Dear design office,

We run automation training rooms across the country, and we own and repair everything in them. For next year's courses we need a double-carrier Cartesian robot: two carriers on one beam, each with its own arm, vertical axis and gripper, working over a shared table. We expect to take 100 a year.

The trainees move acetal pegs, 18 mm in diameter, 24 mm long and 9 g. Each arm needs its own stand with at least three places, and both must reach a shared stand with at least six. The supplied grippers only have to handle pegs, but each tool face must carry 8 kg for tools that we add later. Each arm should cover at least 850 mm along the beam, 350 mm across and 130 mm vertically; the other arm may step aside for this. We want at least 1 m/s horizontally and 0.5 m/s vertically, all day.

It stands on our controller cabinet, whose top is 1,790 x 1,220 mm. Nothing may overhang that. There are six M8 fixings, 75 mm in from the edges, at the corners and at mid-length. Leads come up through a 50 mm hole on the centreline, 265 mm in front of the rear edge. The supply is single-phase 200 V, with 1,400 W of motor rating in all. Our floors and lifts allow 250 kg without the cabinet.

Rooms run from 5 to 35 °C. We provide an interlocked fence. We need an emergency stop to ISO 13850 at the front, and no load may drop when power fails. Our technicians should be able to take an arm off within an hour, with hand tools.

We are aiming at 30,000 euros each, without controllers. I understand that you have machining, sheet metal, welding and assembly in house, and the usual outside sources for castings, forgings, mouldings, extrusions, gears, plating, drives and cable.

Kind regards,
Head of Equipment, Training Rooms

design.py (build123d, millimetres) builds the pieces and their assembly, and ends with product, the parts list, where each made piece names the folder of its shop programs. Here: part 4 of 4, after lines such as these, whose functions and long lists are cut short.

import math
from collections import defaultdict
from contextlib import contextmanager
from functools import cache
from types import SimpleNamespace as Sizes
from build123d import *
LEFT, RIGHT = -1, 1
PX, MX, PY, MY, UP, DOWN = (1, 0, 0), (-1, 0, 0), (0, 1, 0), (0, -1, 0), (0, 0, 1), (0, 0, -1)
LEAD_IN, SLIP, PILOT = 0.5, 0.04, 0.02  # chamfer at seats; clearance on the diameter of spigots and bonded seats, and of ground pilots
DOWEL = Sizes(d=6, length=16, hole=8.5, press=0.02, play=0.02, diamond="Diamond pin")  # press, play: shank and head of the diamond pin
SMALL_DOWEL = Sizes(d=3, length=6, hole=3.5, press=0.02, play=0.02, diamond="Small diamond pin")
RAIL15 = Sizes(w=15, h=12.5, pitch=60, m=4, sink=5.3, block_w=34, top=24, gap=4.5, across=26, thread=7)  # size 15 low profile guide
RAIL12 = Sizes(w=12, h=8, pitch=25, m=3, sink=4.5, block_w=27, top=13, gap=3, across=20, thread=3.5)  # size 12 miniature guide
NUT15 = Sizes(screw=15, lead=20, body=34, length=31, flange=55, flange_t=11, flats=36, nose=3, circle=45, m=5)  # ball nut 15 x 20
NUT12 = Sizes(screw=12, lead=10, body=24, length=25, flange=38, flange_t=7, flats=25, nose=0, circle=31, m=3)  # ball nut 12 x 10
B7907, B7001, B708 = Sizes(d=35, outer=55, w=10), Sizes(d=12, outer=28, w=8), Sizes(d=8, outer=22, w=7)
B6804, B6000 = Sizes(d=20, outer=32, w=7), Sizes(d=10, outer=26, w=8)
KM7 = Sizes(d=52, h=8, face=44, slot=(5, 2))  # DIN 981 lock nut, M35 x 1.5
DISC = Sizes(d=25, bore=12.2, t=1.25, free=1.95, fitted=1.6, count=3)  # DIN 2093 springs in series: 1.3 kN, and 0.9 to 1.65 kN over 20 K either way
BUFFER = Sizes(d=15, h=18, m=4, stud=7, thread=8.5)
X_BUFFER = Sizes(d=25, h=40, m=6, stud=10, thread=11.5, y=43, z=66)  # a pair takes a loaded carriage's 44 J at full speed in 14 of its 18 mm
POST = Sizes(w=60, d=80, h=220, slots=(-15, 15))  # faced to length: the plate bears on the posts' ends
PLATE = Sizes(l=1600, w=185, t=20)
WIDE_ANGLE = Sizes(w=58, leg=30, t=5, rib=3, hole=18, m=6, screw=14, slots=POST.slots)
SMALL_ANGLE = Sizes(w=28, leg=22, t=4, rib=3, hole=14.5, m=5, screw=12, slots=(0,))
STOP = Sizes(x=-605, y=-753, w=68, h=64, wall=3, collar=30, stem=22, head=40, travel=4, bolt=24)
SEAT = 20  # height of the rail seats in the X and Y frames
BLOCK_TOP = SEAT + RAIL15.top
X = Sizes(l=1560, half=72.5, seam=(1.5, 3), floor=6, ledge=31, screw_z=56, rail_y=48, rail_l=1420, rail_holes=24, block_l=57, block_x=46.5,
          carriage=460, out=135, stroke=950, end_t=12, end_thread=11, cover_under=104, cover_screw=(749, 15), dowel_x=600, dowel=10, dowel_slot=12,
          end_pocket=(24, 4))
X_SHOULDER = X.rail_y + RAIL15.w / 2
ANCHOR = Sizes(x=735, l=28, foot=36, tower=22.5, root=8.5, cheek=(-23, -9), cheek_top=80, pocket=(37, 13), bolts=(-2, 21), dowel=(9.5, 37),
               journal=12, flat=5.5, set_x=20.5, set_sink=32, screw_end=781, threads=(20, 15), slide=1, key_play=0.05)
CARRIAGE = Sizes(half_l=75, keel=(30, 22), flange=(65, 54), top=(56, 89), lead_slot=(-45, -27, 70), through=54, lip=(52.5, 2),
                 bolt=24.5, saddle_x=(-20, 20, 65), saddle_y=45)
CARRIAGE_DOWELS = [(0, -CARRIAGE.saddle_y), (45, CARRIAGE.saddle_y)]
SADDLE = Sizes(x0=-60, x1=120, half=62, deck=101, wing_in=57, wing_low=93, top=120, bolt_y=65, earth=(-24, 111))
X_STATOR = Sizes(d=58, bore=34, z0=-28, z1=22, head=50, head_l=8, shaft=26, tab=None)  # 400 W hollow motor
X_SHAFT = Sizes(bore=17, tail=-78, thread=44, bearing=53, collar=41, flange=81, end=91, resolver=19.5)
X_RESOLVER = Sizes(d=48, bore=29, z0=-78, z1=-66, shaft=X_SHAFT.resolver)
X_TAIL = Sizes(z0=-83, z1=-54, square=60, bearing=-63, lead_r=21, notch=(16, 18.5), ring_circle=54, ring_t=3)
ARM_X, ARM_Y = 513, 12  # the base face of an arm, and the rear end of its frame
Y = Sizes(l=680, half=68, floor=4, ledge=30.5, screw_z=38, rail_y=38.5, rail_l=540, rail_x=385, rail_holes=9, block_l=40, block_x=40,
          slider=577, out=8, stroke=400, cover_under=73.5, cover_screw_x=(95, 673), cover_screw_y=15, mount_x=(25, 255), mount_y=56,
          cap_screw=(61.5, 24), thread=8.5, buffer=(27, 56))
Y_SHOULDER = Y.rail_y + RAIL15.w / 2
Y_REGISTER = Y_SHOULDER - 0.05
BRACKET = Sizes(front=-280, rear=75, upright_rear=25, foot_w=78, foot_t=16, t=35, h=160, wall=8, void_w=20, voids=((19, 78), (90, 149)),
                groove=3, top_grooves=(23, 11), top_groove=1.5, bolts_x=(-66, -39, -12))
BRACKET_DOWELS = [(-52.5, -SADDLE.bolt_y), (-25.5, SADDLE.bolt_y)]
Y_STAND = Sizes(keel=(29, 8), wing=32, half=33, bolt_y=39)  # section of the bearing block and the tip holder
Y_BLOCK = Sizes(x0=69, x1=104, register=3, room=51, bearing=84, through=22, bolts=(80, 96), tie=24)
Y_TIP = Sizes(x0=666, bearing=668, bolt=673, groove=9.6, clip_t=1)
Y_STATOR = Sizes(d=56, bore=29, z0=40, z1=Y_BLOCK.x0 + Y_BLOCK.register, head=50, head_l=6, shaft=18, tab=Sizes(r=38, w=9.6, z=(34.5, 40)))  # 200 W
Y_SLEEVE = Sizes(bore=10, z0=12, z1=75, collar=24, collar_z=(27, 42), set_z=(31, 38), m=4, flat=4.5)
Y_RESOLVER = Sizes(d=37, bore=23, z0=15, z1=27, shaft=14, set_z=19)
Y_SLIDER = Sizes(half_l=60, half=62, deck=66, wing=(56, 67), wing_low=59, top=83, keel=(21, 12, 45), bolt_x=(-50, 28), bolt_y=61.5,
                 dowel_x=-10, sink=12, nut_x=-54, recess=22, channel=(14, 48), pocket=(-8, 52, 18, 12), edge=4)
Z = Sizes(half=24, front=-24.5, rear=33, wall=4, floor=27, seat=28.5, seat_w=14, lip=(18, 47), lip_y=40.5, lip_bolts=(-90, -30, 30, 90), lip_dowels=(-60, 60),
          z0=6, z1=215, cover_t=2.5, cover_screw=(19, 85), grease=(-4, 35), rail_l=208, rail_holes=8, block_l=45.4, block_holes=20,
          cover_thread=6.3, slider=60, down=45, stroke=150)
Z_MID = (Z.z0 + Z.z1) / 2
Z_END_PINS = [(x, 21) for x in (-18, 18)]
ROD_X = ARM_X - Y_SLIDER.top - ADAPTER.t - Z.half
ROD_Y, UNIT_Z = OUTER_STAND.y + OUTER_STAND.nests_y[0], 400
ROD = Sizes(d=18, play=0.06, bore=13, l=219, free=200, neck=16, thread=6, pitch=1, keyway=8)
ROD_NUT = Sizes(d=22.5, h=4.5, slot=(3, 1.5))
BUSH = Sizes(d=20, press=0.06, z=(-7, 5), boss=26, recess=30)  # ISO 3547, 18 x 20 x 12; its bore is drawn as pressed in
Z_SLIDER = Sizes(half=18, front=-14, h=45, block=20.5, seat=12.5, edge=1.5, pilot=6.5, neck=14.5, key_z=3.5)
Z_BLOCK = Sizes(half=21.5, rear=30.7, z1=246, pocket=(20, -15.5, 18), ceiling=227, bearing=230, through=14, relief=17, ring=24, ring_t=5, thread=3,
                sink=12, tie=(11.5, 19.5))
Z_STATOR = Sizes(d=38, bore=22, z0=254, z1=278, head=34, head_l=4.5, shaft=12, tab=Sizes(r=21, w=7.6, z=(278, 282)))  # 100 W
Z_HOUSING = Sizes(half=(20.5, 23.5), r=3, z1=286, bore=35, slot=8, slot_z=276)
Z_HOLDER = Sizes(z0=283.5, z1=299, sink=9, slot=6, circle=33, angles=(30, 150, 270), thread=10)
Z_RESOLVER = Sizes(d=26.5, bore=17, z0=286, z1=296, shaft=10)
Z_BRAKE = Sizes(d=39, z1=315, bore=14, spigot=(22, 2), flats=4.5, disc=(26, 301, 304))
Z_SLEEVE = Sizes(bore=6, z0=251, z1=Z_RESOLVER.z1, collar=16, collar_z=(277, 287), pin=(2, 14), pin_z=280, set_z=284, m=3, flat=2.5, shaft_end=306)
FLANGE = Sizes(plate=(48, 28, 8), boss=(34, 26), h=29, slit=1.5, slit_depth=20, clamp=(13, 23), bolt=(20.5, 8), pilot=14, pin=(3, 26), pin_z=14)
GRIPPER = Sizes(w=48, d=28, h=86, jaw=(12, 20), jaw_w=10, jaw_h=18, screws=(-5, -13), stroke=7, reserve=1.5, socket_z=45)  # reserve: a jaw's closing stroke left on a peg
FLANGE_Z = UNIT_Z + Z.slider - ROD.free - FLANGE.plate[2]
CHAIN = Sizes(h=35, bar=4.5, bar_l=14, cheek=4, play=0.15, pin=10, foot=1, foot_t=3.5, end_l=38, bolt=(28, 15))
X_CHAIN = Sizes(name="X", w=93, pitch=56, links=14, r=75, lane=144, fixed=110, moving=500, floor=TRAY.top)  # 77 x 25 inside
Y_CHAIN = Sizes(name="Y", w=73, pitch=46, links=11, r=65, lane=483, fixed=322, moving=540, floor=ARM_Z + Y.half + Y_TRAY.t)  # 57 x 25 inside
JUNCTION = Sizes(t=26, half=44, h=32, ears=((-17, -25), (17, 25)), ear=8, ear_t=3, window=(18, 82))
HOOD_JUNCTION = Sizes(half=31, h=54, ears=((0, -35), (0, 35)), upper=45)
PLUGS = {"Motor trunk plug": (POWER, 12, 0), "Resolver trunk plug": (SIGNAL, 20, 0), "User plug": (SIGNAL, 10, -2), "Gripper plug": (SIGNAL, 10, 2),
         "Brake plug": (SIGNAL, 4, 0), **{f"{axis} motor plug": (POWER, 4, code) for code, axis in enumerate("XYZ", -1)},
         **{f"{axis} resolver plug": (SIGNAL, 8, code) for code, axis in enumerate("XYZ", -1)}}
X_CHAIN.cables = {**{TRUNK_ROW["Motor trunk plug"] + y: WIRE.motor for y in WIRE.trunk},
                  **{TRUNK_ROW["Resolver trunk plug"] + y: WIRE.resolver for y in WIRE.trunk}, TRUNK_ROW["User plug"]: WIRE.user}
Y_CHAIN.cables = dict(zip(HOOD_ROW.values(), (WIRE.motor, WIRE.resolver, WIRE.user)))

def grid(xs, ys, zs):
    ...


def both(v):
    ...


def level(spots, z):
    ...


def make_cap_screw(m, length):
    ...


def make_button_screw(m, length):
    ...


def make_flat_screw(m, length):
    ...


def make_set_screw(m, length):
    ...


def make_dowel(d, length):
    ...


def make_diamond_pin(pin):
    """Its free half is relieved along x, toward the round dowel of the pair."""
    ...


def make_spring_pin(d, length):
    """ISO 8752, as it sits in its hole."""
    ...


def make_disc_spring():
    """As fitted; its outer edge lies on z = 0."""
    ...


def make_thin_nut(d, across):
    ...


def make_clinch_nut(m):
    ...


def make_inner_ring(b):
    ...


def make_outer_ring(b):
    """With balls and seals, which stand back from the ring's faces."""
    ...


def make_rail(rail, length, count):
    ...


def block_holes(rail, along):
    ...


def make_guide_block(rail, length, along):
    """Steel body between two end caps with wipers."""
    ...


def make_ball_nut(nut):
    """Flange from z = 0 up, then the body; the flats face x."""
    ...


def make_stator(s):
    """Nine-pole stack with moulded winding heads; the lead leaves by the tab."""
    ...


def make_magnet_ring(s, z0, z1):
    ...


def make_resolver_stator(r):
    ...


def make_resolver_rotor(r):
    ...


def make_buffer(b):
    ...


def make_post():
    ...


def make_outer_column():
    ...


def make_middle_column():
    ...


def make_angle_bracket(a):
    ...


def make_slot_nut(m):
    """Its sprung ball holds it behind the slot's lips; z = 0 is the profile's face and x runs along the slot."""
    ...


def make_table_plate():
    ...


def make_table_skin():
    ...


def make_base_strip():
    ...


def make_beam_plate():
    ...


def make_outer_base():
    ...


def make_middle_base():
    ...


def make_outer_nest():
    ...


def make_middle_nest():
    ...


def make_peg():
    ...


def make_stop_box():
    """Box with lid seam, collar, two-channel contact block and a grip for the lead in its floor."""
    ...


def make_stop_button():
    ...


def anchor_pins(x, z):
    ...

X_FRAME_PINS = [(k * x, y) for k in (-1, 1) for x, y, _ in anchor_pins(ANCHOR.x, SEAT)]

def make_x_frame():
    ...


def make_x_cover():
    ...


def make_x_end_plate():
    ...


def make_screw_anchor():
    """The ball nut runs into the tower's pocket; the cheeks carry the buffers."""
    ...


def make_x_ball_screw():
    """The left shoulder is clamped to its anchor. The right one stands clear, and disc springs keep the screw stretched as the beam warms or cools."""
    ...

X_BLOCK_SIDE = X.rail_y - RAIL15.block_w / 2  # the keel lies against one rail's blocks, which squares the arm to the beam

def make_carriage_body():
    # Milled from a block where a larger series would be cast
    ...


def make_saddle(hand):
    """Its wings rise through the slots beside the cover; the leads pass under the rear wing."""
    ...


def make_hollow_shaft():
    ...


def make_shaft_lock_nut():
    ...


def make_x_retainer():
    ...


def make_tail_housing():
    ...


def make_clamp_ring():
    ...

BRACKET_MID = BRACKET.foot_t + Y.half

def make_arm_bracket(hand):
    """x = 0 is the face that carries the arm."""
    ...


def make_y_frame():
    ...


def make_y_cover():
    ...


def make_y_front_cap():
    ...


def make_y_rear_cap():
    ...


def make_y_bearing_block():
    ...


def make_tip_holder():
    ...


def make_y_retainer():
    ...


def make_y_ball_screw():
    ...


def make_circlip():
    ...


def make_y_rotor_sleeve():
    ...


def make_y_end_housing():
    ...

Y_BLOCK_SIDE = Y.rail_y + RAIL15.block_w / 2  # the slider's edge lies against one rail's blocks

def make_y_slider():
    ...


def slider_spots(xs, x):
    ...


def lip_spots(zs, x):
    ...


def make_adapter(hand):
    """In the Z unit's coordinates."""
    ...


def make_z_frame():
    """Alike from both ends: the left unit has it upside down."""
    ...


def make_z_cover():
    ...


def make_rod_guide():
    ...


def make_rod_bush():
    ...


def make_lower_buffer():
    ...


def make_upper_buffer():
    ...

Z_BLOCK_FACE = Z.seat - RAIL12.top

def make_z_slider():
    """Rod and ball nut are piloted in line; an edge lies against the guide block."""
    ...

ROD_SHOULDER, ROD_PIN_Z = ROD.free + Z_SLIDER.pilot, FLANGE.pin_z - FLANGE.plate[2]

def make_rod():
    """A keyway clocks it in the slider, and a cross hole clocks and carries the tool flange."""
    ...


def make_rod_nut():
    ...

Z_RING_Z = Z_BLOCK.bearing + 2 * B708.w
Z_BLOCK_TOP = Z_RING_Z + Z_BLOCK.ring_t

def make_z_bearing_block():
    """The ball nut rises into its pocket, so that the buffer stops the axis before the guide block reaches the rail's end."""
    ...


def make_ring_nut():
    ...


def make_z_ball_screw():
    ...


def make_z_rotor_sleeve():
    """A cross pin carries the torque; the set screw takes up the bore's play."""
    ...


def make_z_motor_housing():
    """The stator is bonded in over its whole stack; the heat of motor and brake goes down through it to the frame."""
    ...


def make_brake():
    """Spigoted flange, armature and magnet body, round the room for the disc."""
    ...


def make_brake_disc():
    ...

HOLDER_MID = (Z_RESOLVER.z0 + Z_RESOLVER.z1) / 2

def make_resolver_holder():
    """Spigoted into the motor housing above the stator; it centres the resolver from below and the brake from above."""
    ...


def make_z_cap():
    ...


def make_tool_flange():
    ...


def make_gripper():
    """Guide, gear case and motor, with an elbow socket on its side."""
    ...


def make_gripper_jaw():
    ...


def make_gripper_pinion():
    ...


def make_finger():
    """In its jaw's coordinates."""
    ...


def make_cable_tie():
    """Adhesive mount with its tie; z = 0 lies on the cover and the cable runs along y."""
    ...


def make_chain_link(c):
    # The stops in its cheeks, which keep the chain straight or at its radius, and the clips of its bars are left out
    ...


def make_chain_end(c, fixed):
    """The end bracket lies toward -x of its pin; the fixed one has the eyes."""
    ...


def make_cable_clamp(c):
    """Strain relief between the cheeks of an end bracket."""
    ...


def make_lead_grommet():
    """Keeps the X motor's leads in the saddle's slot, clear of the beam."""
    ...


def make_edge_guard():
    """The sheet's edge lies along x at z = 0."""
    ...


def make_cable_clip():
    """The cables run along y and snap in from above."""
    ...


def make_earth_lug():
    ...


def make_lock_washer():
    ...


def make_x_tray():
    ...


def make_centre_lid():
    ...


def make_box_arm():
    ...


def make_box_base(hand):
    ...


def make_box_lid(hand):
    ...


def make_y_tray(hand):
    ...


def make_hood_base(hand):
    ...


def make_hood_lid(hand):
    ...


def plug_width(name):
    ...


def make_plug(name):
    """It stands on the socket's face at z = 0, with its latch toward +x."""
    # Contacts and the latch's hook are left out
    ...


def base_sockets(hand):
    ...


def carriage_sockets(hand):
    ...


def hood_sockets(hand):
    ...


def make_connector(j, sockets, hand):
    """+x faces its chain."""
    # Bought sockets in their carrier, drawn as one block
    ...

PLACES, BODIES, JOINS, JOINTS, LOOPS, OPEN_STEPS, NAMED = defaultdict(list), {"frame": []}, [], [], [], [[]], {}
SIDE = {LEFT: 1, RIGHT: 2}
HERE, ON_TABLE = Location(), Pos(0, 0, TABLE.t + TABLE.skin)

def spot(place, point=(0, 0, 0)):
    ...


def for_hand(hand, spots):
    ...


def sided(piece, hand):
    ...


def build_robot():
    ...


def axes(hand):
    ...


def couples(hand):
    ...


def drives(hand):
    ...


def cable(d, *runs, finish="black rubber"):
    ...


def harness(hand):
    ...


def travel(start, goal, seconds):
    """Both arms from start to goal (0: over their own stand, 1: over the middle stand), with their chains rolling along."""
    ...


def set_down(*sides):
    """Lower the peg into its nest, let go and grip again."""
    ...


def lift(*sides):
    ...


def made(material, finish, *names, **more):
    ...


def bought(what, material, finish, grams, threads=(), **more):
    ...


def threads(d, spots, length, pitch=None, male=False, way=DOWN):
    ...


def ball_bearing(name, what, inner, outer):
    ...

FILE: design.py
def tolerances():
    """Each piece from the face that it seats on: bores are H7, spigots and bonded seats h7."""
    def piece(datum, *groups):
        return {"general": "ISO 2768-mK", "datums": [list(datum)], "features": [feature for group in groups for feature in group]}

    def bores(d, spots, position=0.04):
        return [{"at": list(s), "d": d, "size": "H7", "position": position, "ra": 0.8} for s in spots]

    def bore(d, z):
        return bores(d, [(0, 0, z)])

    def journal(d, z, size, ra=0.4):
        return [{"at": [-d / 2, 0, z], "size": size, "ra": ra}]

    def spigot(d, z):
        return journal(d - SLIP, z, "h7", 1.6)

    def pins(spots, pin=DOWEL):
        return bores(pin.d, spots, 0.025 if pin is DOWEL else 0.03)

    def faces(spots, place=0.03):
        return [{"at": list(s), "place": place} for s in spots]

    def registers(x):
        return faces(grid([x], both(Y_REGISTER), [SEAT + deep]))

    deep, lip, far = DOWEL.d / 2, 1.5, 0.15  # far: the position of holes along the beam
    found = {
        "Post": piece((POST.w / 2 - deep, POST.d / 2 - deep, 0), faces([(POST.w / 2 - deep, POST.d / 2 - deep, POST.h)])),
        "Beam plate": piece((0, 0, 0), faces([(0, 0, PLATE.t)], 0.05), bores(X.dowel, grid(both(X.dowel_x), [0], [PLATE.t - deep]), far)),
        "X frame": piece((0, 0, 0), faces(grid([0], both(X.rail_y), [SEAT]) + grid([0], both(X_SHOULDER), [SEAT + lip]), 0.06),
                         bores(X.dowel, [(-X.dowel_x, 0, deep)], far), bores(DOWEL.d, level(X_FRAME_PINS, SEAT - deep), far)),
        "Carriage body": piece((0, X.rail_y, BLOCK_TOP), bores(B7907.outer, [(X_SHAFT.bearing + B7907.w, 0, X.screw_z)]), bores(X_STATOR.d, [(0, 0, X.screw_z)]),
                               pins(level(CARRIAGE_DOWELS, CARRIAGE.top[1] - deep)), faces([(0, X_BLOCK_SIDE, BLOCK_TOP - deep)])),
        "Hollow shaft": piece((NUT15.circle / 2, 0, X_SHAFT.end), journal(B7907.d, X_SHAFT.bearing + B7907.w, "js5"), bore(NUT15.body, X_SHAFT.end - lip),
                              spigot(X_STATOR.shaft, 0), spigot(X_SHAFT.resolver, X_RESOLVER.z1 - deep),
                              journal(B6804.d, X_TAIL.bearing + deep, [0, 0.011])),
        "Tail housing": piece((CARRIAGE.bolt + deep, CARRIAGE.bolt - deep, -CARRIAGE.half_l), spigot(X_STATOR.d, X_TAIL.bearing),
                              bore(B6804.outer, X_TAIL.bearing + deep), bore(X_RESOLVER.d, X_RESOLVER.z0)),
        "Screw anchor": piece((ANCHOR.l / 2, ANCHOR.tower, SEAT), bores(ANCHOR.journal, [(ANCHOR.l - deep, 0, X.screw_z)]), pins(anchor_pins(0, SEAT + deep))),
        "Y frame": piece((Y.l / 2, 0, 0), faces(grid([Y.l / 2], both(Y.rail_y), [SEAT]) + grid([Y.l / 2], both(Y_SHOULDER), [SEAT + lip]), 0.04)),
        "Y bearing block": piece((Y_BLOCK.bearing, Y_STAND.half, SEAT), bores(B7001.outer, [(Y_BLOCK.bearing + B7001.w, 0, Y.screw_z)]),
                                 bores(Y_STATOR.d, [(Y_BLOCK.x0 + lip, 0, Y.screw_z)]), registers(Y_BLOCK.bearing)),
        "Tip holder": piece((Y_TIP.bolt, Y_STAND.half, SEAT), bores(B6000.outer, [(Y_TIP.bolt, 0, Y.screw_z)]), registers(Y_TIP.bolt)),
        "Y rotor sleeve": piece((Y_SLEEVE.bore / 2 + lip, 0, Y_SLEEVE.z1), bore(Y_SLEEVE.bore, Y_STATOR.z1), spigot(Y_STATOR.shaft, Y_STATOR.z1),
                                spigot(Y_RESOLVER.shaft, Y_RESOLVER.set_z)),
        "Y end housing": piece((0, Y_STATOR.d / 2 - lip, Y_STATOR.z0), bore(Y_STATOR.d, Y_STATOR.z0 + lip), bore(Y_RESOLVER.d, Y_RESOLVER.z0)),
        "Y slider": piece((0, Y_SLIDER.bolt_y, Y_SLIDER.top), pins(grid([Y_SLIDER.dowel_x], both(Y_SLIDER.bolt_y), [Y_SLIDER.top - deep])),
                          bores(NUT15.body, [(Y_SLIDER.nut_x + deep, 0, Y.screw_z)]), faces([(0, Y_BLOCK_SIDE, BLOCK_TOP - lip)])),
        "Z frame": piece((Z.half, 0, Z_MID), pins(lip_spots(Z.lip_dowels, Z.half - deep)), faces([(0, Z.seat, Z_MID), (RAIL12.w / 2, (Z.floor + Z.seat) / 2, Z_MID)], 0.02),
                         *(pins(level(Z_END_PINS, z), SMALL_DOWEL) for z in (Z.z0 + lip, Z.z1 - lip))),
        "Z slider": piece((0, Z_BLOCK_FACE, Z_SLIDER.block), bore(ROD.d, deep), bore(ROD.neck, Z_SLIDER.neck - deep), bore(NUT12.body, Z_SLIDER.h - deep),
                          faces([(RAIL12.block_w / 2, Z_BLOCK_FACE + Z_SLIDER.edge / 2, Z_SLIDER.block)], 0.02)),
        "Rod": piece(((ROD.d + ROD.neck) / 4, 0, ROD_SHOULDER), journal(ROD.d - ROD.play, ROD.free / 2, "h6"), journal(ROD.d - PILOT, ROD.free + deep, "h5"),
                     journal(ROD.neck - PILOT, ROD_SHOULDER + deep, "h6", 0.8)),
        "Rod guide": piece((0, Z.front, Z.z0), bore(BUSH.d, 0), pins(level(Z_END_PINS, deep), SMALL_DOWEL)),
        "Z bearing block": piece((0, Z.front + deep, Z.z1), bore(B708.outer, Z_BLOCK.bearing + B708.w), spigot(Z_HOUSING.bore, Z_BLOCK.z1 + lip),
                                 pins(level(Z_END_PINS, Z.z1 + lip), SMALL_DOWEL)),
        "Z rotor sleeve": piece((Z_SLEEVE.bore / 2 + lip, 0, Z_SLEEVE.z0), bore(Z_SLEEVE.bore, Z_STATOR.z0), spigot(Z_STATOR.shaft, Z_STATOR.z0),
                                spigot(Z_RESOLVER.shaft, HOLDER_MID)),
        "Z motor housing": piece((0, lip - Z_HOUSING.half[1], Z_BLOCK.z1), bore(Z_HOUSING.bore, Z_BLOCK_TOP), bore(Z_STATOR.d, Z_STATOR.z0 + deep)),
        "Resolver holder": piece((0, lip - Z_HOUSING.half[1], Z_HOUSING.z1), spigot(Z_STATOR.d, Z_HOLDER.z0 + lip), bore(Z_RESOLVER.d, Z_RESOLVER.z0),
                                 bore(Z_BRAKE.spigot[0], Z_HOLDER.z1 - lip))}
    for hand in SIDE:
        saddle = [(x + ARM_X - X.carriage, hand * y, SADDLE.top - deep) for x, y in BRACKET_DOWELS] + level(CARRIAGE_DOWELS, SADDLE.deck - deep)
        adapter = slider_spots([Y_SLIDER.dowel_x], hand * (Z.half + deep)) + lip_spots(Z.lip_dowels, hand * (Z.half + deep))
        found |= {sided("saddle", hand): piece((SADDLE.x1 - deep, SADDLE.bolt_y, SADDLE.top), pins(saddle)),
                  sided("arm bracket", hand): piece((0, 0, 0), pins(for_hand(hand, level(BRACKET_DOWELS, deep))),
                                                    faces([(0, 0, BRACKET_MID), (-hand * deep, 0, BRACKET.foot_t)])),
                  sided("adapter", hand): piece((hand * Z.half, 0, Z_MID), pins(adapter))}
    return found


def placed(piece, shape):
    return [place * shape for place in PLACES[piece]]


if __name__ == "__main__":
    build_robot()
    assembly = Compound(children=[
        *placed("Table plate", make_table_plate()),  # Table plate
        *placed("Table skin", make_table_skin()),  # Table skin
        *placed("Button screw M5x12", make_button_screw(5, 12)),  # Button screw M5x12
        *placed("Base strip", make_base_strip()),  # Base strip
        *placed("Cap screw M8x40", make_cap_screw(8, 40)),  # Cap screw M8x40
        *placed("Wide angle bracket", make_angle_bracket(WIDE_ANGLE)),  # Wide angle bracket
        *placed("Cap screw M6x14", make_cap_screw(6, 14)),  # Cap screw M6x14
        *placed("Post", make_post()),  # Post
        *placed("Slot nut M6", make_slot_nut(6)),  # Slot nut M6
        *placed("Beam plate", make_beam_plate()),  # Beam plate
        *placed("Middle base", make_middle_base()),  # Middle base
        *placed("Cap screw M6x25", make_cap_screw(6, 25)),  # Cap screw M6x25
        *placed("Middle column", make_middle_column()),  # Middle column
        *placed("Middle nest", make_middle_nest()),  # Middle nest
        *placed("Outer base", make_outer_base()),  # Outer base
        *placed("Small angle bracket", make_angle_bracket(SMALL_ANGLE)),  # Small angle bracket
        *placed("Cap screw M5x12", make_cap_screw(5, 12)),  # Cap screw M5x12
        *placed("Outer column", make_outer_column()),  # Outer column
        *placed("Slot nut M5", make_slot_nut(5)),  # Slot nut M5
        *placed("Outer nest", make_outer_nest()),  # Outer nest
        *placed("Red peg", make_peg()),  # Red peg
        *placed("Black peg", make_peg()),  # Black peg
        *placed("Stop box", make_stop_box()),  # Stop box
        *placed("Emergency stop button", make_stop_button()),  # Emergency stop button
        *placed("Cap screw M4x12", make_cap_screw(4, 12)),  # Cap screw M4x12
        *placed("X frame", make_x_frame()),  # X frame
        *placed("Cap screw M8x20", make_cap_screw(8, 20)),  # Cap screw M8x20
        *placed("Dowel 10x20", make_dowel(10, 20)),  # Dowel 10x20
        *placed("X rail", make_rail(RAIL15, X.rail_l, X.rail_holes)),  # X rail
        *placed("Cap screw M4x16", make_cap_screw(4, 16)),  # Cap screw M4x16
        *placed("X guide block", make_guide_block(RAIL15, X.block_l, RAIL15.across)),  # X guide block
        *placed("X ball screw", make_x_ball_screw()),  # X ball screw
        *placed("Carriage body", make_carriage_body()),  # Carriage body
        *placed("7907 inner ring", make_inner_ring(B7907)),  # 7907 inner ring
        *placed("7907 outer ring", make_outer_ring(B7907)),  # 7907 outer ring
        *placed("X retainer", make_x_retainer()),  # X retainer
        *placed("Hollow shaft", make_hollow_shaft()),  # Hollow shaft
        *placed("X rotor magnets", make_magnet_ring(X_STATOR, X_STATOR.z0, X_STATOR.z1)),  # X rotor magnets
        *placed("Shaft lock nut", make_shaft_lock_nut()),  # Shaft lock nut
        *placed("X stator", make_stator(X_STATOR)),  # X stator
        *placed("Tail housing", make_tail_housing()),  # Tail housing
        *placed("6804 inner ring", make_inner_ring(B6804)),  # 6804 inner ring
        *placed("6804 outer ring", make_outer_ring(B6804)),  # 6804 outer ring
        *placed("X resolver rotor", make_resolver_rotor(X_RESOLVER)),  # X resolver rotor
        *placed("X resolver", make_resolver_stator(X_RESOLVER)),  # X resolver
        *placed("Clamp ring", make_clamp_ring()),  # Clamp ring
        *placed("Button screw M3x8", make_button_screw(3, 8)),  # Button screw M3x8
        *placed("X buffer", make_buffer(X_BUFFER)),  # X buffer
        *placed("Buffer", make_buffer(BUFFER)),  # Buffer
        *placed("X ball nut", make_ball_nut(NUT15)),  # X ball nut
        *placed("Cap screw M5x20", make_cap_screw(5, 20)),  # Cap screw M5x20
        *placed("Screw anchor", make_screw_anchor()),  # Screw anchor
        *placed("Dowel 6x16", make_dowel(6, 16)),  # Dowel 6x16
        *placed("Disc spring", make_disc_spring()),  # Disc spring
        *placed("Lock nut M12x1", make_thin_nut(12, 18)),  # Lock nut M12x1
        *placed("Set screw M5x10", make_set_screw(5, 10)),  # Set screw M5x10
        *placed("Diamond pin", make_diamond_pin(DOWEL)),  # Diamond pin
        *placed("Left saddle", make_saddle(LEFT)),  # Left saddle
        *placed("Lead grommet", make_lead_grommet()),  # Lead grommet
        *placed("Cap screw M6x16", make_cap_screw(6, 16)),  # Cap screw M6x16
        *placed("Right saddle", make_saddle(RIGHT)),  # Right saddle
        *placed("X cover", make_x_cover()),  # X cover
        *placed("Button screw M4x16", make_button_screw(4, 16)),  # Button screw M4x16
        *placed("X end plate", make_x_end_plate()),  # X end plate
        *placed("Cap screw M5x16", make_cap_screw(5, 16)),  # Cap screw M5x16
        *placed("Left arm bracket", make_arm_bracket(LEFT)),  # Left arm bracket
        *placed("Cap screw M6x20", make_cap_screw(6, 20)),  # Cap screw M6x20
        *placed("Y frame", make_y_frame()),  # Y frame
        *placed("Y rail", make_rail(RAIL15, Y.rail_l, Y.rail_holes)),  # Y rail
        *placed("Y guide block", make_guide_block(RAIL15, Y.block_l, 0)),  # Y guide block
        *placed("Y ball screw", make_y_ball_screw()),  # Y ball screw
        *placed("Y ball nut", make_ball_nut(NUT15)),  # Y ball nut
        *placed("Y slider", make_y_slider()),  # Y slider
        *placed("Y bearing block", make_y_bearing_block()),  # Y bearing block
        *placed("7001 inner ring", make_inner_ring(B7001)),  # 7001 inner ring
        *placed("7001 outer ring", make_outer_ring(B7001)),  # 7001 outer ring
        *placed("Y retainer", make_y_retainer()),  # Y retainer

        *placed("6000 inner ring", make_inner_ring(B6000)),  # 6000 inner ring
        *placed("6000 outer ring", make_outer_ring(B6000)),  # 6000 outer ring
        *placed("Circlip", make_circlip()),  # Circlip
        *placed("Tip holder", make_tip_holder()),  # Tip holder
        *placed("Y rotor sleeve", make_y_rotor_sleeve()),  # Y rotor sleeve
        *placed("Y rotor magnets", make_magnet_ring(Y_STATOR, Y_SLEEVE.collar_z[1], Y_STATOR.z1)),  # Y rotor magnets
        *placed("Y resolver rotor", make_resolver_rotor(Y_RESOLVER)),  # Y resolver rotor
        *placed("Set screw M4x6", make_set_screw(4, 6)),  # Set screw M4x6
        *placed("Y stator", make_stator(Y_STATOR)),  # Y stator
        *placed("Y end housing", make_y_end_housing()),  # Y end housing
        *placed("Y resolver", make_resolver_stator(Y_RESOLVER)),  # Y resolver
        *placed("Set screw M3x4", make_set_screw(3, 4)),  # Set screw M3x4
        *placed("Cap screw M4x50", make_cap_screw(4, 50)),  # Cap screw M4x50
        *placed("Y cover", make_y_cover()),  # Y cover
        *placed("Button screw M4x10", make_button_screw(4, 10)),  # Button screw M4x10
        *placed("Y front cap", make_y_front_cap()),  # Y front cap
        *placed("Y rear cap", make_y_rear_cap()),  # Y rear cap
        *placed("Left adapter", make_adapter(LEFT)),  # Left adapter
        *placed("Z frame", make_z_frame()),  # Z frame
        *placed("Z rail", make_rail(RAIL12, Z.rail_l, Z.rail_holes)),  # Z rail
        *placed("Cap screw M3x8", make_cap_screw(3, 8)),  # Cap screw M3x8
        *placed("Z guide block", make_guide_block(RAIL12, Z.block_l, Z.block_holes)),  # Z guide block
        *placed("Z slider", make_z_slider()),  # Z slider
        *placed("Dowel 3x6", make_dowel(3, 6)),  # Dowel 3x6
        *placed("Rod nut", make_rod_nut()),  # Rod nut
        *placed("Button screw M3x6", make_button_screw(3, 6)),  # Button screw M3x6
        *placed("Small diamond pin", make_diamond_pin(SMALL_DOWEL)),  # Small diamond pin
        *placed("Z ball screw", make_z_ball_screw()),  # Z ball screw
        *placed("Z ball nut", make_ball_nut(NUT12)),  # Z ball nut
        *placed("Cap screw M3x16", make_cap_screw(3, 16)),  # Cap screw M3x16
        *placed("Rod", make_rod()),  # Rod
        *placed("Rod guide", make_rod_guide()),  # Rod guide
        *placed("Rod bush", make_rod_bush()),  # Rod bush
        *placed("Lower buffer", make_lower_buffer()),  # Lower buffer
        *placed("Cap screw M3x12", make_cap_screw(3, 12)),  # Cap screw M3x12
        *placed("Z bearing block", make_z_bearing_block()),  # Z bearing block
        *placed("Upper buffer", make_upper_buffer()),  # Upper buffer
        *placed("708 inner ring", make_inner_ring(B708)),  # 708 inner ring
        *placed("708 outer ring", make_outer_ring(B708)),  # 708 outer ring
        *placed("Cap screw M3x25", make_cap_screw(3, 25)),  # Cap screw M3x25
        *placed("Lock nut M8x1", make_thin_nut(8, 13)),  # Lock nut M8x1
        *placed("Ring nut", make_ring_nut()),  # Ring nut
        *placed("Z rotor sleeve", make_z_rotor_sleeve()),  # Z rotor sleeve
        *placed("Z rotor magnets", make_magnet_ring(Z_STATOR, Z_STATOR.z0, Z_SLEEVE.collar_z[0])),  # Z rotor magnets
        *placed("Spring pin 2x14", make_spring_pin(*Z_SLEEVE.pin)),  # Spring pin 2x14
        *placed("Set screw M3x5", make_set_screw(3, 5)),  # Set screw M3x5
        *placed("Set screw M3x6", make_set_screw(3, 6)),  # Set screw M3x6
        *placed("Z stator", make_stator(Z_STATOR)),  # Z stator
        *placed("Z motor housing", make_z_motor_housing()),  # Z motor housing
        *placed("Cap screw M3x50", make_cap_screw(3, 50)),  # Cap screw M3x50
        *placed("Button screw M3x25", make_button_screw(3, 25)),  # Button screw M3x25
        *placed("Brake", make_brake()),  # Brake
        *placed("Brake disc", make_brake_disc()),  # Brake disc
        *placed("Z resolver rotor", make_resolver_rotor(Z_RESOLVER)),  # Z resolver rotor
        *placed("Resolver holder", make_resolver_holder()),  # Resolver holder
        *placed("Z resolver", make_resolver_stator(Z_RESOLVER)),  # Z resolver
        *placed("Z cover", make_z_cover()),  # Z cover
        *placed("Z cap", make_z_cap()),  # Z cap
        *placed("Gripper", make_gripper()),  # Gripper
        *placed("Gripper jaw", make_gripper_jaw()),  # Gripper jaw
        *placed("Gripper pinion", make_gripper_pinion()),  # Gripper pinion
        *placed("Tool flange", make_tool_flange()),  # Tool flange
        *placed("Spring pin 3x26", make_spring_pin(*FLANGE.pin)),  # Spring pin 3x26
        *placed("Cap screw M4x25", make_cap_screw(4, 25)),  # Cap screw M4x25
        *placed("Finger", make_finger()),  # Finger
        *placed("Cable tie", make_cable_tie()),  # Cable tie
        *placed("Right arm bracket", make_arm_bracket(RIGHT)),  # Right arm bracket
        *placed("Right adapter", make_adapter(RIGHT)),  # Right adapter
        *placed("X tray", make_x_tray()),  # X tray
        *placed("Clinch nut M4", make_clinch_nut(4)),  # Clinch nut M4
        *placed("Clinch nut M3", make_clinch_nut(3)),  # Clinch nut M3
        *placed("Lock washer", make_lock_washer()),  # Lock washer
        *placed("Earth lug", make_earth_lug()),  # Earth lug
        *placed("Earth screw M4x8", make_button_screw(4, 8)),  # Earth screw M4x8
        *placed("Left base connector", make_connector(JUNCTION, base_sockets, LEFT)),  # Left base connector
        *placed("Right base connector", make_connector(JUNCTION, base_sockets, RIGHT)),  # Right base connector
        *placed("Left carriage connector", make_connector(JUNCTION, carriage_sockets, LEFT)),  # Left carriage connector
        *placed("Right carriage connector", make_connector(JUNCTION, carriage_sockets, RIGHT)),  # Right carriage connector
        *placed("Left hood connector", make_connector(HOOD_JUNCTION, hood_sockets, LEFT)),  # Left hood connector
        *placed("Right hood connector", make_connector(HOOD_JUNCTION, hood_sockets, RIGHT)),  # Right hood connector
        *placed("Motor trunk plug", make_plug("Motor trunk plug")),  # Motor trunk plug
        *placed("Resolver trunk plug", make_plug("Resolver trunk plug")),  # Resolver trunk plug
        *placed("User plug", make_plug("User plug")),  # User plug
        *placed("Gripper plug", make_plug("Gripper plug")),  # Gripper plug
        *placed("Brake plug", make_plug("Brake plug")),  # Brake plug
        *placed("X motor plug", make_plug("X motor plug")),  # X motor plug
        *placed("Y motor plug", make_plug("Y motor plug")),  # Y motor plug
        *placed("Z motor plug", make_plug("Z motor plug")),  # Z motor plug
        *placed("X resolver plug", make_plug("X resolver plug")),  # X resolver plug
        *placed("Y resolver plug", make_plug("Y resolver plug")),  # Y resolver plug
        *placed("Z resolver plug", make_plug("Z resolver plug")),  # Z resolver plug
        *placed("Box arm", make_box_arm()),  # Box arm
        *placed("Left box base", make_box_base(LEFT)),  # Left box base
        *placed("Button screw M4x8", make_button_screw(4, 8)),  # Button screw M4x8
        *placed("Left Y tray", make_y_tray(LEFT)),  # Left Y tray
        *placed("Flat screw M4x12", make_flat_screw(4, 12)),  # Flat screw M4x12
        *placed("Left hood base", make_hood_base(LEFT)),  # Left hood base
        *placed("Cable clip", make_cable_clip()),  # Cable clip
        *placed("X chain fixed end", make_chain_end(X_CHAIN, fixed=True)),  # X chain fixed end
        *placed("X cable clamp", make_cable_clamp(X_CHAIN)),  # X cable clamp
        *placed("X chain moving end", make_chain_end(X_CHAIN, fixed=False)),  # X chain moving end
        *placed("X chain link", make_chain_link(X_CHAIN)),  # X chain link
        *placed("Y chain fixed end", make_chain_end(Y_CHAIN, fixed=True)),  # Y chain fixed end
        *placed("Y cable clamp", make_cable_clamp(Y_CHAIN)),  # Y cable clamp
        *placed("Y chain moving end", make_chain_end(Y_CHAIN, fixed=False)),  # Y chain moving end
        *placed("Y chain link", make_chain_link(Y_CHAIN)),  # Y chain link
        *placed("Left box lid", make_box_lid(LEFT)),  # Left box lid
        *placed("Edge guard", make_edge_guard()),  # Edge guard
        *placed("Button screw M4x6", make_button_screw(4, 6)),  # Button screw M4x6
        *placed("Left hood lid", make_hood_lid(LEFT)),  # Left hood lid
        *placed("Right box base", make_box_base(RIGHT)),  # Right box base
        *placed("Right Y tray", make_y_tray(RIGHT)),  # Right Y tray
        *placed("Right hood base", make_hood_base(RIGHT)),  # Right hood base
        *placed("Right box lid", make_box_lid(RIGHT)),  # Right box lid
        *placed("Right hood lid", make_hood_lid(RIGHT)),  # Right hood lid
        *placed("Centre lid", make_centre_lid()),  # Centre lid
    ])

    STANDARD = {"Cap screw": "ISO4762", "Button screw": "ISO7380", "Earth screw": "ISO7380", "Flat screw": "ISO10642",
                "Set screw": "ISO4026", "Dowel": "ISO2338", "Lock nut": "ISO4035", "Clinch nut": "CLINCH"}
    X_GUIDE, Y_GUIDE = "linear guide size 15, four rows, rail 1420 with four blocks", "linear guide size 15, four rows, rail 540 with two short blocks"
    Z_GUIDE = "miniature linear guide size 12 (MGN12H), rail 208 with block"
    X_SCREW, Y_SCREW, Z_SCREW = "ball screw 15 x 20 lead with two nuts", "ball screw 15 x 20 lead with nut", "ball screw 12 x 10 lead with nut"  # their maker machines the ends
    X_MOTOR, Y_MOTOR, Z_MOTOR = (f"frameless AC servo motor 200 V {rating}" for rating in ("400 W 1.27 N m", "200 W 0.64 N m", "100 W 0.32 N m"))
    BRAKE = "spring-applied brake 24 V 7 W 0.32 N m"
    HAND = "electric parallel gripper 24 V, 40 N, 14 mm stroke: stepper with encoder, rack and pinion"
    BUTTON = "emergency stop station, yellow box with lead entry in its floor, latching red mushroom button, two NC contacts 24 V"
    SOCKETS = "coded latching sockets, 600 V 9 A and 250 V 5 A"
    GREEN = "#a9cfc6 plastic"
    product = {
        "name": "Double-carrier Cartesian robot",
        "yearly": 100,
        "pieces": {
            **made("aluminium 6063-T6", "aluminium", "Post", "Outer column", "Middle column", "X frame", "X cover", "Y frame", "Y cover", "Z frame",
                   "Left arm bracket", "Right arm bracket"),
            **made("aluminium 6061-T6", "aluminium", "Base strip", "Beam plate", "Outer base", "Middle base", "Outer nest", "Middle nest", "X end plate",
                   "Carriage body", "Left saddle", "Right saddle", "X retainer", "Tail housing", "Clamp ring", "Y bearing block", "Tip holder", "Y end housing",
                   "Y slider", "Left adapter", "Right adapter", "Rod guide", "Z motor housing", "Resolver holder", "Tool flange", "Finger"),
            **made("aluminium 6061-T6", "aluminium", "Z bearing block", threads=threads(Z_BLOCK.ring, [(0, 0, Z_RING_Z + Z_BLOCK.ring_t)], Z_BLOCK.thread + 1.5, 1)),
            **made("aluminium 5052-H32", "aluminium", "Table plate", "Z cover", "X tray", "Centre lid", "Left Y tray", "Right Y tray", "Left box lid", "Right box lid",
                   "Left hood lid", "Right hood lid", "Box arm"),
            **made("steel DC01", "zinc steel", "Left box base", "Right box base", "Y retainer"),
            **made("structural steel S355", "zinc steel", "Left hood base", "Right hood base"),
            **made("steel C45", "steel", "Hollow shaft", "Y rotor sleeve", "Z rotor sleeve"),
            **made("steel C45", "nickel", "Screw anchor"),
            **made("steel C45", "blackened steel", "Z slider"),
            **made("steel C45", "blackened steel", "Rod nut", threads=threads(ROD.neck, [(0, 0, ROD_NUT.h)], ROD_NUT.h, ROD.pitch)),
            **made("stainless steel 304", "stainless steel", "Rod", threads=threads(ROD.neck, [(0, 0, ROD.l)], ROD.thread, ROD.pitch, male=True)),
            **made("stainless steel 304", "stainless steel", "Table skin"),
            **made("rubber NBR", "black rubber", "Lower buffer", "Upper buffer"),
            **made("ABS", GREEN, "Y front cap", "Y rear cap", "Z cap"),
            "Red peg": bought("workpiece: red acetal peg 18 x 24", "acetal (POM)", "#c8203c plastic", 9, prop=True),
            "Black peg": bought("workpiece: black acetal peg 18 x 24", "acetal (POM)", "black plastic", 9, prop=True),
            **{name: {"bought": f"{STANDARD[kind]} {name.split()[-1]}", "finish": "steel" if kind == "Dowel" else "zinc steel"}
               for name in PLACES if (kind := name.rpartition(" ")[0]) in STANDARD},
            "Diamond pin": bought("diamond locating pin 6 x 16, hardened", "steel", "steel", 3),
            "Small diamond pin": bought("diamond locating pin 3 x 6, hardened", "steel", "steel", 0.3),
            "Spring pin 2x14": bought("slotted spring pin ISO 8752 2 x 14", "spring steel", "blackened steel", 0.2),
            "Spring pin 3x26": bought("slotted spring pin ISO 8752 3 x 26", "spring steel", "blackened steel", 0.9),
            "Disc spring": bought(f"disc spring DIN 2093 {DISC.d} x {DISC.bore} x {DISC.t}, free height {DISC.free}", "spring steel", "blackened steel", 3.7),
            "Wide angle bracket": bought("gusseted angle bracket 30 x 30 x 58 for slotted profile", "aluminium", "aluminium", 50),
            "Small angle bracket": bought("gusseted angle bracket 22 x 22 x 28 for slotted profile", "aluminium", "aluminium", 14),
            **{f"Slot nut M{m}": bought(f"T-slot nut M{m} with sprung ball, slot 8", "steel", "zinc steel", 8, threads(m, [(0, 0, -0.8)], 7.2)) for m in (5, 6)},
            "X rail": bought(X_GUIDE, "steel", "steel", 1700),
            "Y rail": bought(Y_GUIDE, "steel", "steel", 650),
            "Z rail": bought(Z_GUIDE, "steel", "steel", 135),
            "X guide block": bought(X_GUIDE, "steel", "steel", 150, threads(4, block_holes(RAIL15, RAIL15.across), RAIL15.thread)),
            "Y guide block": bought(Y_GUIDE, "steel", "steel", 90, threads(4, block_holes(RAIL15, 0), RAIL15.thread)),
            "Z guide block": bought(Z_GUIDE, "steel", "steel", 54, threads(3, block_holes(RAIL12, Z.block_holes), RAIL12.thread)),
            "X ball screw": bought(X_SCREW, "steel", "steel", 2000,
                                   [t for way, length in zip((UP, DOWN), ANCHOR.threads) for t in threads(12, [(0, 0, -way[2] * ANCHOR.screw_end)], length, 1, True, way)]),
            "Y ball screw": bought(Y_SCREW, "steel", "steel", 820, threads(12, [(0, 0, Y_SLEEVE.z1)], 11, 1, True, UP)),
            "Z ball screw": bought(Z_SCREW, "steel", "steel", 195, threads(8, [(0, 0, Z_SLEEVE.z0)], 9, 1, True)),
            "X ball nut": bought(X_SCREW, "steel", "steel", 300),
            "Y ball nut": bought(Y_SCREW, "steel", "steel", 300),
            "Z ball nut": bought(Z_SCREW, "steel", "steel", 100),
            **ball_bearing("7907", "angular contact ball bearing 7907, 35 x 55 x 10", 32, 43),
            **ball_bearing("7001", "angular contact ball bearing 7001, 12 x 28 x 8", 7, 14),
            **ball_bearing("708", "angular contact ball bearing 708, 8 x 22 x 7", 4, 8),
            **{f"{name} {which} ring": {"bought": f"BEARING {name}"} for name in ("6804", "6000") for which in ("inner", "outer")},
            "Shaft lock nut": bought("slotted bearing lock nut KM7, M35 x 1.5", "steel", "blackened steel", 55, threads(B7907.d, [(0, 0, KM7.h)], KM7.h, 1.5)),
            "Ring nut": bought("slotted bearing retaining ring M24 x 1", "steel", "blackened steel", 7, threads(24, [(0, 0, Z_BLOCK.ring_t)], Z_BLOCK.thread, 1, True)),
            "Circlip": bought("circlip DIN 471 10 x 1", "spring steel", "blackened steel", 0.5, flexible=True),
            "X stator": bought(X_MOTOR, "steel", "copper", 700),
            "Y stator": bought(Y_MOTOR, "steel", "copper", 480),
            "Z stator": bought(Z_MOTOR, "steel", "copper", 150),
            "X rotor magnets": bought(X_MOTOR, "steel", "blackened steel", 120),
            "Y rotor magnets": bought(Y_MOTOR, "steel", "blackened steel", 80),
            "Z rotor magnets": bought(Z_MOTOR, "steel", "blackened steel", 39),
            **{f"{axis} resolver{part}": bought(f"frameless resolver, {r.d} mm", "steel", finish, grams)
               for axis, r, masses in (("X", X_RESOLVER, (85, 26)), ("Y", Y_RESOLVER, (48, 18)), ("Z", Z_RESOLVER, (19, 8)))
               for part, finish, grams in zip(("", " rotor"), ("copper", "steel"), masses)},
            "Rod bush": bought("wrapped dry bush 18 x 20 x 12, PTFE lined", "bronze", "brass", 5),
            "Brake": bought(BRAKE, "steel", "blackened steel", 105),
            "Brake disc": bought(BRAKE, "steel", "steel", 8),
            **{name: bought(f"urethane buffer {b.d} x {b.h} with M{b.m} stud", "rubber", "black rubber", grams, threads(b.m, [(0, 0, 0)], b.stud, male=True))
               for name, b, grams in (("Buffer", BUFFER, 5), ("X buffer", X_BUFFER, 30))},  # urethane of 90 Shore A on steel
            "Gripper": bought(HAND, "aluminium", "#9b9ba0 paint", 390, threads(3, grid(both(FLANGE.bolt[0]), both(FLANGE.bolt[1]), [GRIPPER.h]), 9)),
            "Gripper pinion": bought(HAND, "steel", "steel", 5),
            "Gripper jaw": bought(HAND, "steel", "blackened steel", 25, threads(3, grid([GRIPPER.jaw[1]], [0], GRIPPER.screws), 8, way=MX)),
            **{f"{c.name} {part}": bought(f"cable chain {c.w} x {CHAIN.h}, pitch {c.pitch}, R{c.r}, with strain relief", "PA6", "black plastic", grams)
               for c, masses in ((X_CHAIN, (45, 20, 20, 8)), (Y_CHAIN, (36, 18, 18, 7)))
               for part, grams in zip(("chain link", "chain fixed end", "chain moving end", "cable clamp"), masses)},
            "Lead grommet": bought("split cable grommet for 6 and 4 mm", "rubber", "black rubber", 2),
            "Edge guard": bought("adhesive edge strip for 1.5 mm sheet, 40 long", "rubber", "black rubber", 0.6),
            "Cable clip": bought("adhesive cable clip, three ways", "PA6", "black plastic", 2.5),
            "Earth lug": bought("crimp ring terminal M4, 1.5 mm2", "copper", "nickel", 0.8),
            "Lock washer": bought("toothed lock washer DIN 6797 A 4.3", "spring steel", "zinc steel", 0.1),
            **{sided(f"{where} connector", hand): bought(sided(f"{where} connector: {SOCKETS}", hand), "PA6", "black plastic", 60)
               for where in ("base", "carriage", "hood") for hand in SIDE},
            **{name: bought(f"coded latching plug, {poles} poles, {family.pitch} mm pitch, {family.rating}, coding {'ABCDE'[code + 2]}", "PA6", family.finish,
                            round(0.2 * plug_width(name), 1)) for name, (family, poles, code) in PLUGS.items()},
            "Cable tie": bought("adhesive cable tie mount with tie", "PA6", "black plastic", 1),
            "Stop box": bought(BUTTON, "ABS", "#f2c200 plastic", 150),
            "Emergency stop button": bought(BUTTON, "ABS", "#d01c24 plastic", 20)},
        "bodies": BODIES,
        # Screws, set screws, studs and lock nuts go in with medium thread-lock, but for the earth screws and those that touch ABS;
        # dowels and diamond pins go in with retaining compound. Neither is listed as a join
        "joins": JOINS,
        "joints": [*axes(LEFT), *axes(RIGHT),
                   {"name": "stop button", "type": "slide", "on": "frame", "moves": "stop button", "at": spot(HERE, (STOP.x, STOP.y, STOP.h)), "axis": DOWN,
                    "range": [0, STOP.travel], "holds_by": ["Stop box-1", "Emergency stop button-1"]},
                   *JOINTS],
        "loops": LOOPS,
        "couples": couples(LEFT) + couples(RIGHT),
        "drives": drives(LEFT) + drives(RIGHT),
        # 8 kg is each arm's rating at its flange. The grippers fitted are for the 9 g pegs, and slip at about 0.9 kg.
        "tools": [{"on": f"Tool flange-{n}", "at": spot(HERE, (hand * ROD_X, ROD_Y, FLANGE_Z)), "payload_kg": 8} for hand, n in SIDE.items()],
        # One controller for each arm stands in the cabinet, on single-phase 200 to 230 V; its leads plug into that arm's base connector from below.
        # The robot holds no circuit board: resolvers have no electronics. For each arm:
        #   supply: a 10 A breaker with residual-current trip in the cabinet; each driver trips on overload and on a lost resolver
        #   servo drivers, 200 V: X motor 2.8 A (8.4 peak), Y motor 1.6 A (4.8), Z motor 0.9 A (2.7); 4 x 0.75 mm2 cables of 6 mm with earth, 9 A plugs;
        #     a regenerative unit takes the braking energy, and each driver's dynamic brake shorts its motor on a trip or a loss of power
        #   resolver inputs, 7 V 10 kHz, 50 mA: X, Y and Z resolver; three screened pairs, 4 mm. A battery in the controller keeps counting their turns
        #     with the power off; each axis is homed once, at low thrust against its buffer and back to the resolver's next zero
        #   24 V 2 A: brake output 0.3 A, gripper driver 0.6 A and encoder input; the 10 x 0.3 mm2 user cable, 8 mm, which parts in the hood
        #   way: base connector, X chain, carriage connector (X and Y leads), Y chain, hood connector (Z leads, brake, gripper)
        #   stop circuit, 24 V 0.1 A, category 1: both contacts of the stop button open a safety relay, through a 4 x 0.25 mm2 lead of 4.5 mm
        #     in the groove under the table, which is left out like the controllers' own leads. The drivers brake
        #     at peak current (X stops in 44 mm, Y in 26); 0.2 s later the relay drops their contactors and the brake outputs.
        #     The robot has no guard of its own, and the interlock of the cell's fence goes in series with the button
        #   link: the controllers pass each other their X positions in the cabinet; either stops its carriage where the gap falls to 240 mm
        #     plus both stopping distances, or when the link is lost
        #   earth: each motor cable's core to its stator, and from each connector to an M4 screw of its own on tray, saddle, box base and hood base;
        #     toothed washers bond the lids to these, and masked threads and dowels the machined pieces
        "cables": [*harness(LEFT), *harness(RIGHT),
                   *(cable(1.2, [["frame", spot(HERE, (STOP.x + x, STOP.y, z)), DOWN] for z in (30, 10)]) for x in (-7.5, -2.5, 2.5, 7.5))],
        "order": OPEN_STEPS[0],
        "show": [*lift(1, 2), *travel((0, 0), (1, 0), 1), *set_down(1), *lift(1), *travel((1, 0), (0, 1), 1), *set_down(2), *lift(2),
                 *travel((0, 1), (0, 0), 1), *set_down(1, 2)],
        "spec": {"grams": 225000, "volts": 200, "watts": 1400},
        "tolerances": tolerances(),
        "stands": False,
        "mounted": ["Table plate-1"]}  # on the controllers' cabinet
